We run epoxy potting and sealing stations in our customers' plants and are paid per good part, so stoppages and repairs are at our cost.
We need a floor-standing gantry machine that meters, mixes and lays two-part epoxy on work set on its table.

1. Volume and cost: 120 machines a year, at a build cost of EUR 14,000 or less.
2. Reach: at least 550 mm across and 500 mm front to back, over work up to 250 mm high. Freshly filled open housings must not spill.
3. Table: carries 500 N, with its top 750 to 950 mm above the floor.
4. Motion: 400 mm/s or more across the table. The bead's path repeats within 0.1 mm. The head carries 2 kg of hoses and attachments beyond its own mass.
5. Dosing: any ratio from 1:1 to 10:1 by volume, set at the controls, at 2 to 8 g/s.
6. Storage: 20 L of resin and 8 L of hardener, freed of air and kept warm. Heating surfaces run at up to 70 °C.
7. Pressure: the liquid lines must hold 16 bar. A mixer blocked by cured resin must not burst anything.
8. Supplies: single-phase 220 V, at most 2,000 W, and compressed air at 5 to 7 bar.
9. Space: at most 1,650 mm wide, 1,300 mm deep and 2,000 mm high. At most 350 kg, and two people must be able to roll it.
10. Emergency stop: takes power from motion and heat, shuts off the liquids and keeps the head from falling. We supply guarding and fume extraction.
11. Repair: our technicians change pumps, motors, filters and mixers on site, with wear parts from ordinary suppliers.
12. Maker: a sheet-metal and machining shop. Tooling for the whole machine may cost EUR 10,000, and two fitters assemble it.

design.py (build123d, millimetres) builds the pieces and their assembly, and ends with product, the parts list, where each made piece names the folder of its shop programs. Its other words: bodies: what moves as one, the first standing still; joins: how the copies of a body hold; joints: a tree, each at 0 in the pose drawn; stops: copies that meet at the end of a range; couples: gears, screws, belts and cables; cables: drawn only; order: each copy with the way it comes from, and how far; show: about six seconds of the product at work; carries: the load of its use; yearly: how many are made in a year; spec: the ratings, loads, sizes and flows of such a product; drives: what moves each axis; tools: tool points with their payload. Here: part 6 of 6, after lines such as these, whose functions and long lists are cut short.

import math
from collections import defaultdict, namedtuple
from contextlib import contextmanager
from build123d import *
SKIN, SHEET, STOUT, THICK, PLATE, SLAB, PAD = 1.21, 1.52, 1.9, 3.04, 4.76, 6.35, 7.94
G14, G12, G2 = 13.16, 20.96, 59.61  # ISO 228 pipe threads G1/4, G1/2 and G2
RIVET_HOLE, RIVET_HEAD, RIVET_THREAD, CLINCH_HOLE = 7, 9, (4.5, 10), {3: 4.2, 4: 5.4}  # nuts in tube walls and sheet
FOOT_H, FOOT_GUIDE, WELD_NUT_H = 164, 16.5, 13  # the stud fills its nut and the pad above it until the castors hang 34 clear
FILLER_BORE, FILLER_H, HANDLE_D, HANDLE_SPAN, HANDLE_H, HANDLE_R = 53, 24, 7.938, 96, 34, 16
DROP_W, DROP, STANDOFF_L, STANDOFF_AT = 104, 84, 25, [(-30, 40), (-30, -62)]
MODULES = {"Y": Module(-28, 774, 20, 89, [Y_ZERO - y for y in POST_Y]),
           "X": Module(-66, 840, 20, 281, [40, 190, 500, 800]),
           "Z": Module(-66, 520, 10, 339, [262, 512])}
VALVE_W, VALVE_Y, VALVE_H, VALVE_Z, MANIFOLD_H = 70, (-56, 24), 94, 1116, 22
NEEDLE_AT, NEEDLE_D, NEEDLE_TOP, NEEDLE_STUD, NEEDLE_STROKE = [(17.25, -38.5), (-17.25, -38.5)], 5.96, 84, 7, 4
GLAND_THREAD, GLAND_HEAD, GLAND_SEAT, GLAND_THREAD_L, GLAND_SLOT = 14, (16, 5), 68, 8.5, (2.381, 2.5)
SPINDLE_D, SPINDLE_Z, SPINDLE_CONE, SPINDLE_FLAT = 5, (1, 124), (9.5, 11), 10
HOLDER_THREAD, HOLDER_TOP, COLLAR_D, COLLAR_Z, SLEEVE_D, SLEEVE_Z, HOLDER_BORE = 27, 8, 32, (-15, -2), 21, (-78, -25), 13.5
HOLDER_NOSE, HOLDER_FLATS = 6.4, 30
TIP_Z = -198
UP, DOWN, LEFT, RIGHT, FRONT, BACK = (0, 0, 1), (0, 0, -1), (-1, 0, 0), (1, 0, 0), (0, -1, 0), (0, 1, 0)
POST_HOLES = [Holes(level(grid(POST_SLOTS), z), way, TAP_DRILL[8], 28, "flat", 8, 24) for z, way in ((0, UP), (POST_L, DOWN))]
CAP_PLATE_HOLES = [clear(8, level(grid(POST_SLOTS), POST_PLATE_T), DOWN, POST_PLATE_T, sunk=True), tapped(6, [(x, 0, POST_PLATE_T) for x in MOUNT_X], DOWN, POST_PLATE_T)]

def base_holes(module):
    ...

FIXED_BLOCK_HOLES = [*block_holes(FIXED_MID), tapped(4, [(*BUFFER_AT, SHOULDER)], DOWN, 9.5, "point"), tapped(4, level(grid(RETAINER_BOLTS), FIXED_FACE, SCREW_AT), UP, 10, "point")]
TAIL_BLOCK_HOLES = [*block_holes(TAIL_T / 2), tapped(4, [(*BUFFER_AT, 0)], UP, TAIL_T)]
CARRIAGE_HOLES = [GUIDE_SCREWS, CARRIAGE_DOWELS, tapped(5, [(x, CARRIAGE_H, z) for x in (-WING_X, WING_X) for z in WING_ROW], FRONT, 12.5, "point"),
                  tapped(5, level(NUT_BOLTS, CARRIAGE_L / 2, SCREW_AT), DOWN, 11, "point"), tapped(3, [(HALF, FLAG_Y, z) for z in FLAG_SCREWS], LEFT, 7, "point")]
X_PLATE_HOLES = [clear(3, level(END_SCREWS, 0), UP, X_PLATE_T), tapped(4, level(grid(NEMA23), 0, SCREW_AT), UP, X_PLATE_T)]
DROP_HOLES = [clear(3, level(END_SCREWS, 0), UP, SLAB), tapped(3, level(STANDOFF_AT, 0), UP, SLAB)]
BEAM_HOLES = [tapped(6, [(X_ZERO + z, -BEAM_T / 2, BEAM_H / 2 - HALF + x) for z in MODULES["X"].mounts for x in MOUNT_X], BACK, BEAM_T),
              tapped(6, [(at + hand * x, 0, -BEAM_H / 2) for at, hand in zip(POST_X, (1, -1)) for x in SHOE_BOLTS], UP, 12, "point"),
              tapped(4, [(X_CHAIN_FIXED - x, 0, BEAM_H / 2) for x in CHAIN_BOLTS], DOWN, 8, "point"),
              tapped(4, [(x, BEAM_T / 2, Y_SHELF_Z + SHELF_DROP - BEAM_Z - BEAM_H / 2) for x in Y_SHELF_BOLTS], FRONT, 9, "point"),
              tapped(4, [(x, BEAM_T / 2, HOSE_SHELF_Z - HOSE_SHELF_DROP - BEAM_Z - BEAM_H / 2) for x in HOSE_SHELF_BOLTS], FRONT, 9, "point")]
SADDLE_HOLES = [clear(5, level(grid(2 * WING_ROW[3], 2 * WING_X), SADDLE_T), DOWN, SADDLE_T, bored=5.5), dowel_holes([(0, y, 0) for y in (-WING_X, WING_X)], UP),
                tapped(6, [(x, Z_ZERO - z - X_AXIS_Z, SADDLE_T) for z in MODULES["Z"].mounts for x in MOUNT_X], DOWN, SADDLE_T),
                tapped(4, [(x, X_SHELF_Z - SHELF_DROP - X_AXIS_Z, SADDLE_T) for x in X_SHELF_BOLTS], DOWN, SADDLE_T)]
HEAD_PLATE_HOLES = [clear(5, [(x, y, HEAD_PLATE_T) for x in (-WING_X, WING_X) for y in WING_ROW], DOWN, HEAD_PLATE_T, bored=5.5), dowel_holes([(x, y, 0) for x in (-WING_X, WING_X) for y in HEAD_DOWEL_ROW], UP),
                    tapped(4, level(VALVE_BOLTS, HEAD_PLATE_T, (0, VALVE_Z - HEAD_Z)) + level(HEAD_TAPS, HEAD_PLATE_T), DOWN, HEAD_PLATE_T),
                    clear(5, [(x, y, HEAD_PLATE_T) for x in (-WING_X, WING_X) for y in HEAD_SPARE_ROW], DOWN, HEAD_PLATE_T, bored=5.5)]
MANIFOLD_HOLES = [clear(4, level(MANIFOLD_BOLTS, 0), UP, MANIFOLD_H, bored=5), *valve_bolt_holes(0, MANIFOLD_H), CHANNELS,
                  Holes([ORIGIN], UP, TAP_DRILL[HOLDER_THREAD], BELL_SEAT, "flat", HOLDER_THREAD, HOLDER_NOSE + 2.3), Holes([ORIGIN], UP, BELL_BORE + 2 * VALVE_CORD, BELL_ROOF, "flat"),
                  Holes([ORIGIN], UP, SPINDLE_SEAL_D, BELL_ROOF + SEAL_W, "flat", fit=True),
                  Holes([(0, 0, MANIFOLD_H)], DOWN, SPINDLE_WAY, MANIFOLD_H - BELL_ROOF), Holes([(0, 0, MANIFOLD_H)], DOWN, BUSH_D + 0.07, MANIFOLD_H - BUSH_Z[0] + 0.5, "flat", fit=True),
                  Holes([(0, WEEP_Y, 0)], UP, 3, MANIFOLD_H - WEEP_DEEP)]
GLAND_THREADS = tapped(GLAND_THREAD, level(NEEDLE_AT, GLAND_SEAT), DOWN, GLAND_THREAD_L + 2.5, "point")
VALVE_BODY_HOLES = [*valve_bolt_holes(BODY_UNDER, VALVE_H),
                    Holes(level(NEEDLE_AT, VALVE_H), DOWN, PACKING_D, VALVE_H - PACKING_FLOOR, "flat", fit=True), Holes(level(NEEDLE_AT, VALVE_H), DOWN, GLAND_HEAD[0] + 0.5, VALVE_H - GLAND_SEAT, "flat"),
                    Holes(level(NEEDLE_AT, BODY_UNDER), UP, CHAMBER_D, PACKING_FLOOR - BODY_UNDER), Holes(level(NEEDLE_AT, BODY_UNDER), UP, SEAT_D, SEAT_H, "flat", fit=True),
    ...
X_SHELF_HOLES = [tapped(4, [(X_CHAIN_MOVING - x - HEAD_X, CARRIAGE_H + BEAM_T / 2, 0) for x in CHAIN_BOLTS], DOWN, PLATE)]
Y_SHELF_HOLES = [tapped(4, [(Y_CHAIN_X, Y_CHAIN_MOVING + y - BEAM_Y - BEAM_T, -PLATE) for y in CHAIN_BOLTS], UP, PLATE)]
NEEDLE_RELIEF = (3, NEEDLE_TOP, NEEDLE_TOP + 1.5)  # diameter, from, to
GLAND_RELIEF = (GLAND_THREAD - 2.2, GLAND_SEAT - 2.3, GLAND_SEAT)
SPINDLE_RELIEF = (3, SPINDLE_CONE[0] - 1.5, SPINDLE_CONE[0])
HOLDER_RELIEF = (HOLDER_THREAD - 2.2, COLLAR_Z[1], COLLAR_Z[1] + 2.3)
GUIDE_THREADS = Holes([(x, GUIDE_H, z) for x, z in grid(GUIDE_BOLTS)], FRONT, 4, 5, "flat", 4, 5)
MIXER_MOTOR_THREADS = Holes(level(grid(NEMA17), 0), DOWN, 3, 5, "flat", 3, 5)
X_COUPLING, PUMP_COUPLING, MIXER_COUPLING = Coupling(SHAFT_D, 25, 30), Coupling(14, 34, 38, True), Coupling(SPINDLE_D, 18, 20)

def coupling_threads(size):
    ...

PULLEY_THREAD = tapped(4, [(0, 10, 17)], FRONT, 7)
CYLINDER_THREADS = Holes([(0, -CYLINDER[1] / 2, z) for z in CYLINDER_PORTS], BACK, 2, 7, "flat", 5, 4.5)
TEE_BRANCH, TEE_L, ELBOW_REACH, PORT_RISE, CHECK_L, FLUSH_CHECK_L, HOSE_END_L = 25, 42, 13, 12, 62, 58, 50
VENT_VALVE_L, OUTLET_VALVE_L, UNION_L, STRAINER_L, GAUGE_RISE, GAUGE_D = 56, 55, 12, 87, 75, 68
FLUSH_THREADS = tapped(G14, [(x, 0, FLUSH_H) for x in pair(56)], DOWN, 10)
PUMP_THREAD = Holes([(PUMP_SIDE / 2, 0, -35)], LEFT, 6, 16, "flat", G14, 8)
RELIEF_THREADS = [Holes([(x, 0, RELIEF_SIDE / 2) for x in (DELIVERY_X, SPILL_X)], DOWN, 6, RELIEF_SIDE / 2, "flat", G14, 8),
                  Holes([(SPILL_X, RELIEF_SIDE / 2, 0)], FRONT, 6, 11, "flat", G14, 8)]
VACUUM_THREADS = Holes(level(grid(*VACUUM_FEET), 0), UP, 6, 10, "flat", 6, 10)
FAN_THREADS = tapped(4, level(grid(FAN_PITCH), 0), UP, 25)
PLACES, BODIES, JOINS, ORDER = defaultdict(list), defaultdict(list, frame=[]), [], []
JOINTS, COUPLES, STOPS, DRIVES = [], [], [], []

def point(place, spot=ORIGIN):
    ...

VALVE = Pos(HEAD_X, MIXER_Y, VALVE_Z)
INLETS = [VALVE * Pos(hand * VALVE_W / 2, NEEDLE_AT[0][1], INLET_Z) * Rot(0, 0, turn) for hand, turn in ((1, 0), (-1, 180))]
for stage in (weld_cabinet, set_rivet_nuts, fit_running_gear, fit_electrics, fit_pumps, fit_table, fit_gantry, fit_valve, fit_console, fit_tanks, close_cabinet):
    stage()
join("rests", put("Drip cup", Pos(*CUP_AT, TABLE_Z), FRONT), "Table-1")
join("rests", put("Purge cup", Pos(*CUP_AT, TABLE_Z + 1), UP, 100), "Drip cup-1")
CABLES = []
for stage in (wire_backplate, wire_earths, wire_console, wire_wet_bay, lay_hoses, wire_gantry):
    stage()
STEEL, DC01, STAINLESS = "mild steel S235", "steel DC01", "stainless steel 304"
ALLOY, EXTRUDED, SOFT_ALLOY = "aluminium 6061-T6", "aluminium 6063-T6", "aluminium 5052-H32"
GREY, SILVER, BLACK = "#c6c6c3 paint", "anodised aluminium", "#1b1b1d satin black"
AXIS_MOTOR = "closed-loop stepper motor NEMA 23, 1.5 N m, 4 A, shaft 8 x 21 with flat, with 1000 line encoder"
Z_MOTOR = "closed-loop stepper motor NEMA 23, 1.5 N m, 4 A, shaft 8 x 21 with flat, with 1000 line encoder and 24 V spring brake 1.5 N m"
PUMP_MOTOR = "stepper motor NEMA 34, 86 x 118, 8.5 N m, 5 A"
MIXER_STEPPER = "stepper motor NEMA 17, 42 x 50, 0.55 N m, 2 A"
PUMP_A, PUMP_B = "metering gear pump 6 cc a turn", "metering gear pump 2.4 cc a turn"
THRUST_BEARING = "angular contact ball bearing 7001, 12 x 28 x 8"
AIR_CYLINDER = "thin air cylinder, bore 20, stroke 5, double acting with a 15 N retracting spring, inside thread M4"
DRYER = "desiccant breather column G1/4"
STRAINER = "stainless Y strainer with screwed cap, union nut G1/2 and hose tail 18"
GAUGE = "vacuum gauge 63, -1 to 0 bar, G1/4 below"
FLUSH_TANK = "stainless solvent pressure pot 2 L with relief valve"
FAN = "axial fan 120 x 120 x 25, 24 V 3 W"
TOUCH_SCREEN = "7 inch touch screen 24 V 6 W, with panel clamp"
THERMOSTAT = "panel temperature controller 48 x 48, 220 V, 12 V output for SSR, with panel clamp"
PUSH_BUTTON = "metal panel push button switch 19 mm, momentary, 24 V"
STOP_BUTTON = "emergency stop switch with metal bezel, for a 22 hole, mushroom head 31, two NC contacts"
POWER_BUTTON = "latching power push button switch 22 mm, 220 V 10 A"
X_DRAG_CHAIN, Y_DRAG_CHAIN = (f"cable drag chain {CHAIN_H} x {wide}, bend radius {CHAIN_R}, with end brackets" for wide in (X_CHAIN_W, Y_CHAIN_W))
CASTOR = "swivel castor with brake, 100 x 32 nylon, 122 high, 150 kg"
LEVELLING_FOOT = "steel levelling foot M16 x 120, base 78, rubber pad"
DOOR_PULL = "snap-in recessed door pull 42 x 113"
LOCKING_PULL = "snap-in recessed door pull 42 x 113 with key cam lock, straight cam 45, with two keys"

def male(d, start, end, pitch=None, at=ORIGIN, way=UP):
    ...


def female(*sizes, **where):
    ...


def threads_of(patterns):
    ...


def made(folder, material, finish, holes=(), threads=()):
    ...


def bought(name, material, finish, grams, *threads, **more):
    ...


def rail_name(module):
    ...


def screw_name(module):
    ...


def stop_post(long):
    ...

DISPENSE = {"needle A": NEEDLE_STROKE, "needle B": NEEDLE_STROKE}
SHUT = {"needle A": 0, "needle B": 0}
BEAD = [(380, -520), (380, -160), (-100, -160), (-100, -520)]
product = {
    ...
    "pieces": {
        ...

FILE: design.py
        "Post": made("post", EXTRUDED, SILVER, POST_HOLES),
        "Post foot plate": made("post_foot_plate", ALLOY, SILVER),
        "Post cap plate": made("post_cap_plate", ALLOY, SILVER, CAP_PLATE_HOLES),
        "Y module base": made("y_module_base", EXTRUDED, SILVER, base_holes(MODULES["Y"]).values()),
        "Y module cover": made("y_module_cover", EXTRUDED, SILVER),
        "X module base": made("x_module_base", EXTRUDED, SILVER, base_holes(MODULES["X"]).values()),
        "X module cover": made("x_module_cover", EXTRUDED, SILVER),
        "Z module base": made("z_module_base", EXTRUDED, SILVER, base_holes(MODULES["Z"]).values()),
        "Z module cover": made("z_module_cover", EXTRUDED, SILVER),
        "Fixed bearing block": made("fixed_bearing_block", ALLOY, BLACK, FIXED_BLOCK_HOLES),
        "Tail bearing block": made("tail_bearing_block", ALLOY, BLACK, TAIL_BLOCK_HOLES),
        "Bearing retainer": made("bearing_retainer", STEEL, "zinc steel"),
        "Carriage": made("carriage", ALLOY, SILVER, CARRIAGE_HOLES),
        "End cap": made("end_cap", SOFT_ALLOY, SILVER),
        "Motor drop plate": made("motor_drop_plate", ALLOY, SILVER, DROP_HOLES),
        "Belt cover": made("belt_cover", SOFT_ALLOY, SILVER),
        "X motor plate": made("x_motor_plate", ALLOY, SILVER, X_PLATE_HOLES),
        "Home flag": made("home_flag", STAINLESS, "stainless steel"),
        "Flag spacer": made("flag_spacer", ALLOY, SILVER),
        "Left bridge shoe": made("left_bridge_shoe", ALLOY, SILVER),
        "Right bridge shoe": made("right_bridge_shoe", ALLOY, SILVER),
        "Beam": made("beam", ALLOY, SILVER, BEAM_HOLES),
        "Saddle plate": made("saddle_plate", ALLOY, SILVER, SADDLE_HOLES),
        "Head plate": made("head_plate", ALLOY, SILVER, HEAD_PLATE_HOLES),
        "Chain tray": made("chain_tray", STAINLESS, "stainless steel"),
        "X chain bracket": made("x_chain_bracket", STAINLESS, "stainless steel", X_SHELF_HOLES),
        "Y chain bracket": made("y_chain_bracket", STAINLESS, "stainless steel", Y_SHELF_HOLES),
        "Hose shelf": made("hose_shelf", SOFT_ALLOY, SILVER),
        "Hose stay": made("hose_stay", STEEL, "black paint"),
        "Valve body": made("valve_body", ALLOY, BLACK, [*VALVE_BODY_HOLES, GLAND_THREADS]),
        "Manifold": made("manifold", ALLOY, BLACK, MANIFOLD_HOLES),
        "Mixer motor mount": made("mixer_motor_mount", ALLOY, SILVER),
        "Valve needle": made("valve_needle", "stainless steel 303", "stainless steel", threads=[male(4, NEEDLE_RELIEF[2], NEEDLE_TOP + NEEDLE_STUD)]),
        "Needle gland": made("needle_gland", "brass C360", "brass", threads=[male(GLAND_THREAD, GLAND_SEAT - GLAND_THREAD_L, GLAND_RELIEF[1])]),
        "Valve seat": made("valve_seat", "acetal (POM)", "white plastic"),
        "Mixer holder": made("mixer_holder", ALLOY, "#77777a satin grey", threads=[male(HOLDER_THREAD, HOLDER_RELIEF[2], HOLDER_NOSE)]),
        "Mixer spindle": made("mixer_spindle", "stainless steel 420", "ground steel", threads=[male(4, SPINDLE_Z[0], SPINDLE_RELIEF[1])]),
        "Y guide rail": bought(rail_name(MODULES["Y"]), "bearing steel", "blackened steel", 1100),
        "Y guide block": bought(rail_name(MODULES["Y"]), "bearing steel", "ground steel", 180, *threads_of([GUIDE_THREADS])),
        "Y ball screw": bought(screw_name(MODULES["Y"]), "bearing steel", "blackened steel", 1250, male(12, -26, -15, 1)),
        "Y ball nut": bought(screw_name(MODULES["Y"]), "bearing steel", "grey steel", 230),
        "X guide rail": bought(rail_name(MODULES["X"]), "bearing steel", "blackened steel", 1200),
        "X guide block": bought(rail_name(MODULES["X"]), "bearing steel", "ground steel", 180, *threads_of([GUIDE_THREADS])),
        "X ball screw": bought(screw_name(MODULES["X"]), "bearing steel", "blackened steel", 1350, male(12, -26, -15, 1)),
        "X ball nut": bought(screw_name(MODULES["X"]), "bearing steel", "grey steel", 230),
        "Z guide rail": bought(rail_name(MODULES["Z"]), "bearing steel", "blackened steel", 730),
        "Z guide block": bought(rail_name(MODULES["Z"]), "bearing steel", "ground steel", 180, *threads_of([GUIDE_THREADS])),
        "Z ball screw": bought(screw_name(MODULES["Z"]), "bearing steel", "blackened steel", 850, male(12, -26, -15, 1)),
        "Z ball nut": bought(screw_name(MODULES["Z"]), "bearing steel", "grey steel", 230),
        "Thrust bearing outer ring": bought(THRUST_BEARING, "bearing steel", "ground steel", 15),
        "Thrust bearing inner ring": bought(THRUST_BEARING, "bearing steel", "ground steel", 7),
        "Tail bearing outer ring": {"bought": "BEARING 6000"},
        "Tail bearing inner ring": {"bought": "BEARING 6000"},
        "Bearing lock nut": bought("ball screw lock nut M12x1", "steel", "blackened steel", 12, female(12, 0, 8, 1)),
        "Circlip": bought("shaft circlip DIN 471 10 x 1", "spring steel", "blackened steel", 0.4, flexible=True),
        "Buffer": bought("polyurethane stop buffer 20 x 18, 90 Shore A, with M4 stud", "TPU", "black rubber", 8, male(4, -6, 0)),
        "Hard buffer": bought("polyurethane stop buffer 15 x 12, 90 Shore A, with M4 stud", "TPU", "black rubber", 4, male(4, -6, 0)),
        "Stop post 15": stop_post(15),
        "Stop post 25": stop_post(25),
        "Stop post 45": stop_post(45),
        "Axis motor": bought(AXIS_MOTOR, "laminated steel", "#8b8890 paint", 950),
        "Axis motor shaft": bought(AXIS_MOTOR, "steel", "ground steel", 20),
        "Axis motor encoder": bought(AXIS_MOTOR, "ABS", "black plastic", 60),
        "Z motor": bought(Z_MOTOR, "laminated steel", "#8b8890 paint", 950),
        "Z motor shaft": bought(Z_MOTOR, "steel", "ground steel", 20),
        "Z motor encoder": bought(Z_MOTOR, "ABS", "black plastic", 60),
        "Z motor brake": bought(Z_MOTOR, "steel", "black paint", 400),
        "Timing pulley": bought("timing pulley HTD 5M, 18 teeth, 9 mm belt, bore 8", "aluminium", "aluminium", 25, *threads_of([PULLEY_THREAD])),
        "Timing belt": bought("timing belt HTD 5M, 9 wide, endless, 250 long, 50 teeth", "rubber", "black rubber", 8, flexible=True),
        "X coupling": bought("flexible shaft coupling 25 x 30, bores 8", "aluminium", "aluminium", 35, *threads_of([coupling_threads(X_COUPLING)])),
        "Pump coupling": bought("flexible shaft coupling 34 x 38, bores 14", "steel", "aluminium", 190, *threads_of([coupling_threads(PUMP_COUPLING)])),
        "Mixer coupling": bought("flexible shaft coupling 18 x 20, bores 5", "aluminium", "aluminium", 12, *threads_of([coupling_threads(MIXER_COUPLING)])),
        "X chain fixed end": bought(X_DRAG_CHAIN, "PA6", "black plastic", 140),
        "X chain moving end": bought(X_DRAG_CHAIN, "PA6", "black plastic", 40),
        "Y chain fixed end": bought(Y_DRAG_CHAIN, "PA6", "black plastic", 70),
        "Y chain moving end": bought(Y_DRAG_CHAIN, "PA6", "black plastic", 35),
        "Home switch": bought("slotted photoelectric home switch 24 V, NPN", "PBT", "black plastic", 6),
        "Air cylinder barrel": bought(AIR_CYLINDER, "aluminium", "aluminium", 105, *threads_of([CYLINDER_THREADS])),
        "Air cylinder piston": bought(AIR_CYLINDER, "stainless steel", "stainless steel", 25, female(4, NEEDLE_TOP - VALVE_H, NEEDLE_TOP - VALVE_H + 9)),
        "Air elbow": bought("push-in elbow M5, 6 mm tube, swivelling", "brass", "nickel", 8, male(5, -4, 0)),
        "Vacuum elbow": bought("push-in elbow G1/4, 6 mm tube, swivelling", "brass", "black plastic", 18, male(G14, -6, 0)),
        "Return elbow": bought("stainless push-in elbow G1/4, 10 mm tube, swivelling", "stainless steel", "stainless steel", 30, male(G14, -6, 0)),
        "Needle seal": bought("spring-energised PTFE rod seal 6 x 10 x 4, 100 bar", "PTFE", "white plastic", 0.4, flexible=True),
        "Spindle seal": bought("PTFE rotary pressure seal 5 x 9 x 4 in a stainless case, 25 bar", "PTFE", "dark grey plastic", 0.6, flexible=True),
        "Spindle bush": bought("sintered bronze bush 5 x 10 x 16", "sintered bronze", "bronze", 6.5),
        "Mixer motor stator": bought(MIXER_STEPPER, "laminated steel", "black paint", 280),
        "Mixer motor end bells": bought(MIXER_STEPPER, "aluminium", "aluminium", 80, *threads_of([MIXER_MOTOR_THREADS])),
        "Mixer motor shaft": bought(MIXER_STEPPER, "steel", "ground steel", 7),
        "Mixer tube": bought("disposable dynamic mixer tube 10 mm, bell 25", "PP", "clear", 9),
        "Mixer rotor": bought("disposable dynamic mixer rotor 10 mm, inside thread M4", "acetal (POM)", "#d8c8c4 plastic", 4, female(4, SPINDLE_Z[0] - 1.5, SPINDLE_CONE[0])),
        "Inlet tee": bought("stainless tee G1/4, two male ends and one female", "stainless steel", "stainless steel", 75, male(G14, -7, 0, way=RIGHT), male(G14, PORT_RISE, PORT_RISE + 7, at=(TEE_BRANCH, 0, 0)), female(G14, TEE_L - 8, TEE_L, way=RIGHT)),
        "Flush elbow": bought("stainless elbow G1/4, male ends", "stainless steel", "stainless steel", 45, male(G14, -ELBOW_REACH - 7, -ELBOW_REACH, way=RIGHT), male(G14, PORT_RISE, PORT_RISE + 7)),
        "Check valve": bought("spring-loaded ball check valve G1/4, female ends", "stainless steel", "stainless steel", 110, female(G14, 0, 8), female(G14, CHECK_L - 8, CHECK_L)),
        "Flush check valve": bought("spring-loaded ball check valve G1/4 to 6 mm tube", "stainless steel", "stainless steel", 75, female(G14, 0, 8)),
        "Hose end": bought("crimped swivel end G1/4 of a braided PTFE hose", "stainless steel", "stainless steel", 55, male(G14, -7, 0)),
        "Drip cup": bought("disposable cup 250 ml", "PP", "clear", 6),
        "Purge cup": bought("disposable cup 100 ml", "PP", "#d9d8c4 plastic", 4),
        "Dryer caps": bought(DRYER, "PP", "#17487f plastic", 130, male(G14, -7, 0)),
        "Dryer column": bought(DRYER, "PC", "#332a5c plastic", 260),
        "Dryer nipple": bought(DRYER, "brass", "brass", 6),
        "Vent valve": bought("mini ball valve G1/4, male to female, 56 long", "brass", "nickel", 95, male(G14, -0.45 * G14, 0), female(G14, VENT_VALVE_L - 10, VENT_VALVE_L)),
        "Vacuum valve": bought("angle ball valve G1/4 to 6 mm push-in, swivelling, for vacuum", "brass", "black plastic", 40, male(G14, -6, 0)),
        "Filler neck": bought("stainless weld nipple G2, 24 long", "stainless steel 304", "stainless steel", 110, male(G2, 6, FILLER_H)),
        "Filler cap": bought("ribbed screw cap G2 with EPDM gasket", "PP", "black plastic", 25, female(G2, 9, FILLER_H)),
        "Outlet valve": bought("stainless ball valve G1/2, male ends", "stainless steel", "stainless steel", 210, male(G12, -0.45 * G12, 0), male(G12, OUTLET_VALVE_L, OUTLET_VALVE_L + UNION_L)),
        "Strainer": bought(STRAINER, "stainless steel", "stainless steel", 280),
        "Strainer nut": bought(STRAINER, "stainless steel", "stainless steel", 35, female(G12, -10, 0)),
        "Gauge case": bought(GAUGE, "stainless steel", "stainless steel", 170, male(G14, -6, 0)),
        "Gauge dial": bought(GAUGE, "aluminium", "white paint", 7),
        "Gauge pointer": bought(GAUGE, "aluminium", "black paint", 0.3),
        "Tank A float switch": bought("stainless float switch G1/4, 380 long, 24 V, with plug", "stainless steel", "stainless steel", 100, male(G14, 0, SLAB + 4)),
        "Tank A heater": bought("self-adhesive silicone heater mat 220 V 600 W with thermocouple, thermostat and thermal fuse", "silicone", "#b5482a rubber", 280),
        "Tank B float switch": bought("stainless float switch G1/4, 280 long, 24 V, with plug", "stainless steel", "stainless steel", 70, male(G14, 0, SLAB + 4)),
        "Tank B heater": bought("self-adhesive silicone heater mat 220 V 200 W with thermocouple, thermostat and thermal fuse", "silicone", "#b5482a rubber", 120),
        "Star knob": bought("star knob 30 with stud M6 x 16", "PA6", "black plastic", 14, male(6, -16, 0)),
        "Flush tank": bought(FLUSH_TANK, "stainless steel", "stainless steel", 1900, *threads_of([FLUSH_THREADS])),
        "Flush tank relief knob": bought(FLUSH_TANK, "PA6", "black plastic", 8),
        "Pump A": bought(PUMP_A, "tool steel", "ground steel", 1900, *threads_of([PUMP_THREAD])),
        "Pump A shaft": bought(PUMP_A, "tool steel", "ground steel", 70),
        "Pump B": bought(PUMP_B, "tool steel", "ground steel", 1900, *threads_of([PUMP_THREAD])),
        "Pump B shaft": bought(PUMP_B, "tool steel", "ground steel", 70),
        "Pump motor": bought(PUMP_MOTOR, "laminated steel", "black paint", 3700),
        "Pump motor shaft": bought(PUMP_MOTOR, "steel", "ground steel", 70),
        "Relief valve": bought("stainless in-line relief valve G1/4, set to 16 bar, with gauge port and return port", "stainless steel", "stainless steel", 480, male(G14, -7, 0, way=RIGHT), *threads_of(RELIEF_THREADS)),
        "Pressure switch": bought("stainless diaphragm pressure switch G1/4, opens at 14 bar, 24 V", "stainless steel", "stainless steel", 90, male(G14, -7, 0)),
        "Vacuum pump": bought("oil-free vacuum pump 220 V 180 W on rubber mounts", "aluminium", "dark grey paint", 4200, *threads_of([VACUUM_THREADS])),
        "Needle solenoid valve": bought("pneumatic solenoid valve 5/2, spring return, 24 V 3 W, on a sub-base with 6 mm push-in ports", "aluminium", "aluminium", 220),
        "Flush solenoid valve": bought("pneumatic solenoid valve 3/2, normally closed, 24 V 3 W, on a sub-base with 6 mm push-in ports", "aluminium", "aluminium", 220),
        "Filter regulator": bought("air filter regulator G1/4 with gauge, bracket and push-in ports", "aluminium", "dark grey paint", 350),
        "Flush block": bought("stainless check valve manifold, two checked inlets, two outlets, 6 mm push-in ports, with bracket", "stainless steel", "stainless steel", 380),
        "Vacuum trap": bought("vacuum liquid separator 100 ml with filter, outlet check valve, bracket and 6 mm push-in ports", "PP", "clear", 180),
        "Stepper driver": bought("stepper motor driver 24 to 60 V, 7 A peak, with encoder input and plug-in terminals", "aluminium", "black paint", 290),
        "Motion controller": bought("seven-axis motion controller with PLC, 24 V 10 W", "ABS", "dark grey plastic", 600),
        "Drive supply": bought("enclosed power supply 48 V 600 W, 12.5 A, with terminal cover", "aluminium", "aluminium", 1100),
        "Logic supply": bought("enclosed power supply 24 V 100 W, 4.5 A, with terminal cover", "aluminium", "aluminium", 340),
        "Solid state relay": bought("solid state relay 10 A, 220 V AC, control 3 to 32 V DC, with finger guard", "PBT", "black plastic", 100),
        "DIN rail": bought("top hat rail EN 60715 35 x 7.5, 280 long", "steel", "zinc steel", 95),
        "Circuit breaker": bought("two-pole circuit breaker C10 with 30 mA residual current trip (RCBO) and main switch, 220 V, IP20", "PA6 V0", "white plastic", 220),
        "Contactor": bought("contactor 18 A, coil 24 V DC, finger-safe IP20", "PA6 V0", "grey plastic", 380),
        "Safety relay": bought("emergency stop safety relay 24 V with reset", "PA6 V0", "yellow plastic", 180),
        "Terminal strip": bought("rail terminal strip, 12 ways, 24 A, finger-safe IP20", "PA6 V0", "grey plastic", 130),
        "Earth bar": bought("earth terminal bar, 16 ways of 6 mm2", "brass", "brass", 110),
        "Toothed lock washer": bought("toothed lock washer DIN 6798 A 4.3", "spring steel", "zinc steel", 0.1),
        "Earth lug": bought("earth ring terminal M4", "copper", "tin", 2),
        "Fan frame": bought(FAN, "PBT", "black plastic", 110, *threads_of([FAN_THREADS])),
        "Fan rotor": bought(FAN, "PBT", "black plastic", 50),
        "Mains gland": bought("cable gland M20 x 1.5 with strain relief", "PA6", "black plastic", 12, male(20, -10, 0, 1.5)),
        "Air inlet": bought("bulkhead push-in union M20 x 1.5, 8 mm tube", "brass", "nickel", 55, male(20, -10, 0, 1.5)),
        "Exhaust outlet": bought("bulkhead push-in union M20 x 1.5, 6 mm tube", "brass", "nickel", 55, male(20, -10, 0, 1.5)),
        "Lock nut M20": bought("hex lock nut M20x1.5, 24 across flats, 3 high", "brass", "nickel", 5, female(20, 0, 3, 1.5)),
        "Panel nut M19": bought("hex lock nut M19x1, 22 across flats, 2.5 high", "brass", "nickel", 3, female(19, 0, 2.5, 1)),
        "Panel nut M22": bought("hex lock nut M22x1, 26 across flats, 3 high", "brass", "nickel", 5, female(22, 0, 3, 1)),
        "Touch screen case": bought(TOUCH_SCREEN, "ABS", "#2e2e30 plastic", 520),
        "Touch screen glass": bought(TOUCH_SCREEN, "glass", "#4b4e4e plastic", 30),
        "Touch screen clamp": bought(TOUCH_SCREEN, "ABS", "black plastic", 25),
        "Temperature controller case": bought(THERMOSTAT, "ABS", "black plastic", 110),
        "Temperature controller window": bought(THERMOSTAT, "acrylic", "#22201f plastic", 1),
        "Temperature controller keys": bought(THERMOSTAT, "ABS", "#5a5c66 plastic", 0.5),
        "Temperature controller clamp": bought(THERMOSTAT, "ABS", "grey plastic", 6),
        "Push button": bought(PUSH_BUTTON, "stainless steel", "stainless steel", 20, male(19, -14, 0, 1)),
        "Emergency stop body": bought(STOP_BUTTON, "zinc", "chrome", 45, male(22, -14, 0, 1)),
        "Emergency stop button": bought(STOP_BUTTON, "PA6", "#a3122b plastic", 10),
        "Power button body": bought(POWER_BUTTON, "zinc", "chrome", 45, male(22, -14, 0, 1)),
        "Power button cap": bought(POWER_BUTTON, "PC", "#a3122b plastic", 4),
        "Buzzer": bought("flashing panel buzzer 22 mm, 24 V 0.5 W", "PC", "#7d1420 plastic", 22, male(22, -14, 0, 1)),
        "Pendant socket": bought("D-sub 9 panel socket", "steel", "#27402f plastic", 7),
        "Castor plate": bought(CASTOR, "steel", "zinc steel", 295),
        "Castor fork": bought(CASTOR, "steel", "zinc steel", 420),
        "Castor wheel": bought(CASTOR, "PA6", "#d9d2bd plastic", 190),
        "Levelling foot": bought(LEVELLING_FOOT, "steel", "chrome", 520, male(16, 44, FOOT_H)),
        "Levelling foot pad": bought(LEVELLING_FOOT, "rubber", "#c8501e rubber", 50),
        "Door pull": bought(DOOR_PULL, "aluminium", "aluminium", 40),
        "Door pull ends": bought(DOOR_PULL, "PA6", "#2a2a2a plastic", 6),
        "Locking door pull": bought(LOCKING_PULL, "aluminium", "aluminium", 100),
        "Locking door pull ends": bought(LOCKING_PULL, "PA6", "#2a2a2a plastic", 6),
        "Magnetic catch": bought("magnetic door catch 46 x 16, 4 kg", "PA6", "white plastic", 16),
        "Pivot screw": bought("ISO 7379 shoulder screw, shoulder 6 x 10, thread M5, with thread lock", "steel", "blackened steel", 5.9, male(5, -9.5, -2.4)),
        "Pivot washer": bought("nylon spacer washer 6.2 x 12 x 2.4", "PA6", "white plastic", 0.2),
        "Hose grommet": bought("rubber grommet for a 58 hole in 5 mm plate", "rubber", "black rubber", 5),
        "Lead grommet": bought("rubber grommet for a 32 hole in 5 mm plate", "rubber", "black rubber", 3),
        "Divider grommet": bought("rubber grommet for a 58 hole in 1.5 mm sheet", "rubber", "black rubber", 4),
        "Slot nut": bought("T-slot nut, slot 8, M5", "steel", "zinc steel", 12, female(5, -10, -1)),
        "Cover standoff": bought("male-female hexagon standoff M3 x 25 + 6", "brass", "brass", 5, male(3, -6, 0), female(3, STANDOFF_L - 7, STANDOFF_L)),
        "Board standoff": {"bought": "STANDOFF M3x12"},
        "Dowel pin": {"bought": "ISO2338 4x10"},
        "Nut M4": {"bought": "ISO4032 M4"},
        "Nut M3": {"bought": "ISO4032 M3"},
        "Nut M16": {"bought": "ISO4032 M16"},
        "Weld nut M16": bought("hexagon weld nut DIN 929 M16", "mild steel", GREY, 28, female(16, 0, WELD_NUT_H)),
        "Tapping screw": {"bought": "TAPPING 4.2x9.5"},

        "Catch screw": {"bought": "TAPPING 2.9x9.5"},
        "Clinch nut M3": {"bought": "CLINCH M3"},
        "Clinch nut M4": {"bought": "CLINCH M4"},
        "Rivet nut": bought("blind rivet nut M5, countersunk head, grip 1.5 to 3.5, steel", "steel", "zinc steel", 1.7, female(5, -RIVET_THREAD[1], -RIVET_THREAD[0])),
        "Earth stud": bought("weld stud M4 x 10, ISO 13918 PT, stainless A2", "stainless steel 304", "stainless steel", 0.9, male(4, 2, 10)),
        "Shaft key": bought("parallel key DIN 6885 A 5 x 5 x 14", "steel", "ground steel", 2.6),
        "Hose clip": bought("worm drive hose clip 16 to 27, band 9, stainless", "stainless steel", "stainless steel", 14),
        "Bundle clip": bought("rubber-lined P-clip DIN 3016, 28, band 12", "steel", "black rubber", 14),
        "Cable tie": bought("cable tie 3.6 x 140, trimmed", "PA6", "white plastic", 0.5),
        "Pocket O-ring": bought("O-ring 22 x 1.8, EPDM 70", "rubber EPDM", "black rubber", 0.2),
        "Bell O-ring": bought("O-ring 19 x 1.8, EPDM 70", "rubber EPDM", "black rubber", 0.2),
        "Tank A O-ring": bought("O-ring 266 x 3.5, EPDM 70", "rubber EPDM", "black rubber", 10),
        "Suction hose A": bought("wire-reinforced EPDM suction hose for 18 mm tails, 110 long", "rubber EPDM", "black rubber", 48),
        "Tank B O-ring": bought("O-ring 196 x 3.5, EPDM 70", "rubber EPDM", "black rubber", 7),
        "Suction hose B": bought("wire-reinforced EPDM suction hose for 18 mm tails, 260 long", "rubber EPDM", "black rubber", 91),
        "Button screw M3x6 with thread lock": {"bought": "ISO7380 M3x6"},
        "Button screw M3x8": {"bought": "ISO7380 M3x8"},
        "Button screw M3x16": {"bought": "ISO7380 M3x16"},
        "Button screw M4x8 with nylon patch": {"bought": "ISO7380 M4x8"},
        "Button screw M4x8 with thread lock": {"bought": "ISO7380 M4x8"},
        "Button screw M4x10": {"bought": "ISO7380 M4x10"},
        "Button screw M4x12": {"bought": "ISO7380 M4x12"},
        "Button screw M5x10 with thread lock": {"bought": "ISO7380 M5x10"},
        "Button screw M5x12": {"bought": "ISO7380 M5x12"},
        "Button screw M5x20": {"bought": "ISO7380 M5x20"},
        "Button screw M6x8 with thread lock": {"bought": "ISO7380 M6x8"},
        "Button screw M6x16": {"bought": "ISO7380 M6x16"},
        "Cap screw M3x12": {"bought": "ISO4762 M3x12"},
        "Cap screw M3x16": {"bought": "ISO4762 M3x16"},
        "Cap screw M4x12": {"bought": "ISO4762 M4x12"},
        "Cap screw M4x16": {"bought": "ISO4762 M4x16"},
        "Cap screw M4x25": {"bought": "ISO4762 M4x25"},
        "Cap screw M4x60": {"bought": "ISO4762 M4x60"},
        "Cap screw M4x80": {"bought": "ISO4762 M4x80"},
        "Cap screw M5x16": {"bought": "ISO4762 M5x16"},
        "Cap screw M5x20": {"bought": "ISO4762 M5x20"},
        "Cap screw M5x25": {"bought": "ISO4762 M5x25"},
        "Cap screw M6x12": {"bought": "ISO4762 M6x12"},
        "Cap screw M6x16": {"bought": "ISO4762 M6x16"},
        "Cap screw M8x40": {"bought": "ISO4762 M8x40"},
        "Countersunk screw M5x16": {"bought": "ISO10642 M5x16"},
        "Countersunk screw M6x16": {"bought": "ISO10642 M6x16"},
        "Countersunk screw M6x20": {"bought": "ISO10642 M6x20"},
        "Countersunk screw M8x30": {"bought": "ISO10642 M8x30"},
        "Hexagon screw M8x10": {"bought": "ISO4017 M8x10"},
        "Set screw M4x6 with thread lock": {"bought": "ISO4026 M4x6"},
        "Set screw M6x16": {"bought": "ISO4026 M6x16"},
    },
    "bodies": dict(BODIES),
    "joins": JOINS,
    "joints": JOINTS,
    "stops": STOPS,
    "couples": COUPLES,
    "drives": DRIVES,
    "tools": [{"on": "Mixer tube-1", "at": point(VALVE, (0, 0, TIP_Z)), "payload_kg": 2}],  # the work space is open: its guard is the installer's
    # Rails
    #   220 V AC, 10 A: cord, gland, two-pole breaker with 30 mA trip, terminal strip, power button. Earth: one way of the bar each
    #     for cord, backplate, both supplies and vacuum pump, and for a stud on cabinet, rear panel, console, console back, both tanks and the three doors.
    #   48 V DC, 12.5 A: drive supply behind the contactor, one 2 x 1 mm2 lead to each of the seven drivers (7 A peak).
    #   24 V DC, 4.5 A: logic supply to controller, touch screen, fan and safety relay, and through that to the output board (fused 2 A).
    # Motors: a 7 mm cable holds 4 x 0.75 mm2 and, on the axes, the encoder's six cores
    #   left Y, 4 A, and encoder: driver 1, left lead hole.  right Y, 4 A, and encoder: driver 5, right lead hole.
    #   X, 4 A, and encoder: driver 2, Y chain.  Z, 4 A, and encoder: driver 3, Y and X chains.
    #   mixer, 2 A: driver 4, 5 mm cable through both chains and a free loop.  pumps A and B, 5 A: drivers 6 and 7, lower divider port.
    # Outputs
    #   Z brake, 0.2 A: board J3, 4 mm cable through both chains.  Solenoids of needle A, needle B, solvent and purge air, 0.13 A: J4 to J7.
    #   Heaters, 600 and 200 W: one solid state relay each, worked by its temperature controller from the mat's thermocouple;
    #     the relay's control returns through a controller contact that opens when the tank's float drops.
    #   Vacuum pump, 180 W: a third solid state relay, worked by a controller output.  Fan, 3 W: the controller's 24 V terminal.  Buzzer, 20 mA: a controller output.
    # Inputs
    #   Four home switches (3 mm, beside their motor's cable), two float switches, five buttons, screen and pendant: controller.
    #   Two pressure switches, 14 bar: the controller stops both pumps and sounds the buzzer. At 16 bar each relief valve spills back to its tank.
    #   Emergency stop, two contacts: safety relay, which drops the contactor and with it the heaters, the vacuum pump and the 48 V of all drives,
    #     and cuts the output board, so that the brake falls in and the needles and flush valves shut.
    "cables": CABLES,
    "order": ORDER,
    "carries": [{"on": ["Table-1"], "newtons": 500}],
    "show": [{"move": {"z": 140}, "seconds": 1},
             {"move": {"x": BEAD[-1][0], "y": BEAD[-1][1], "z": -70}, "seconds": 1.4},
             {"move": DISPENSE, "seconds": 0.2},
             *({"move": {"x": x, "y": y, "mixer": -3600 * k, "pump A": 300 * k, "pump B": 375 * k}, "seconds": 1, "steady": True} for k, (x, y) in enumerate(BEAD, 1)),
             {"move": SHUT, "seconds": 0.2},
             {"move": {"x": 0, "y": 0, "z": 0}, "seconds": 1.2}],
    "spec": {"grams": 260000,
             "volts": 220, "watts": 2000, "hot": {"Tank A heater-1": 70, "Tank B heater-1": 70},
             "flows": [{"of": medium, "bar": 16, "in": point(inlet, (TEE_BRANCH, 0, PORT_RISE)), "out": point(VALVE, (0, 0, TIP_Z + 20)),
                        "open": {needle: NEEDLE_STROKE}, "shut": SHUT, "bore": 1.5} for medium, inlet, needle in zip(("epoxy resin", "hardener"), INLETS, SHUT)]},
}
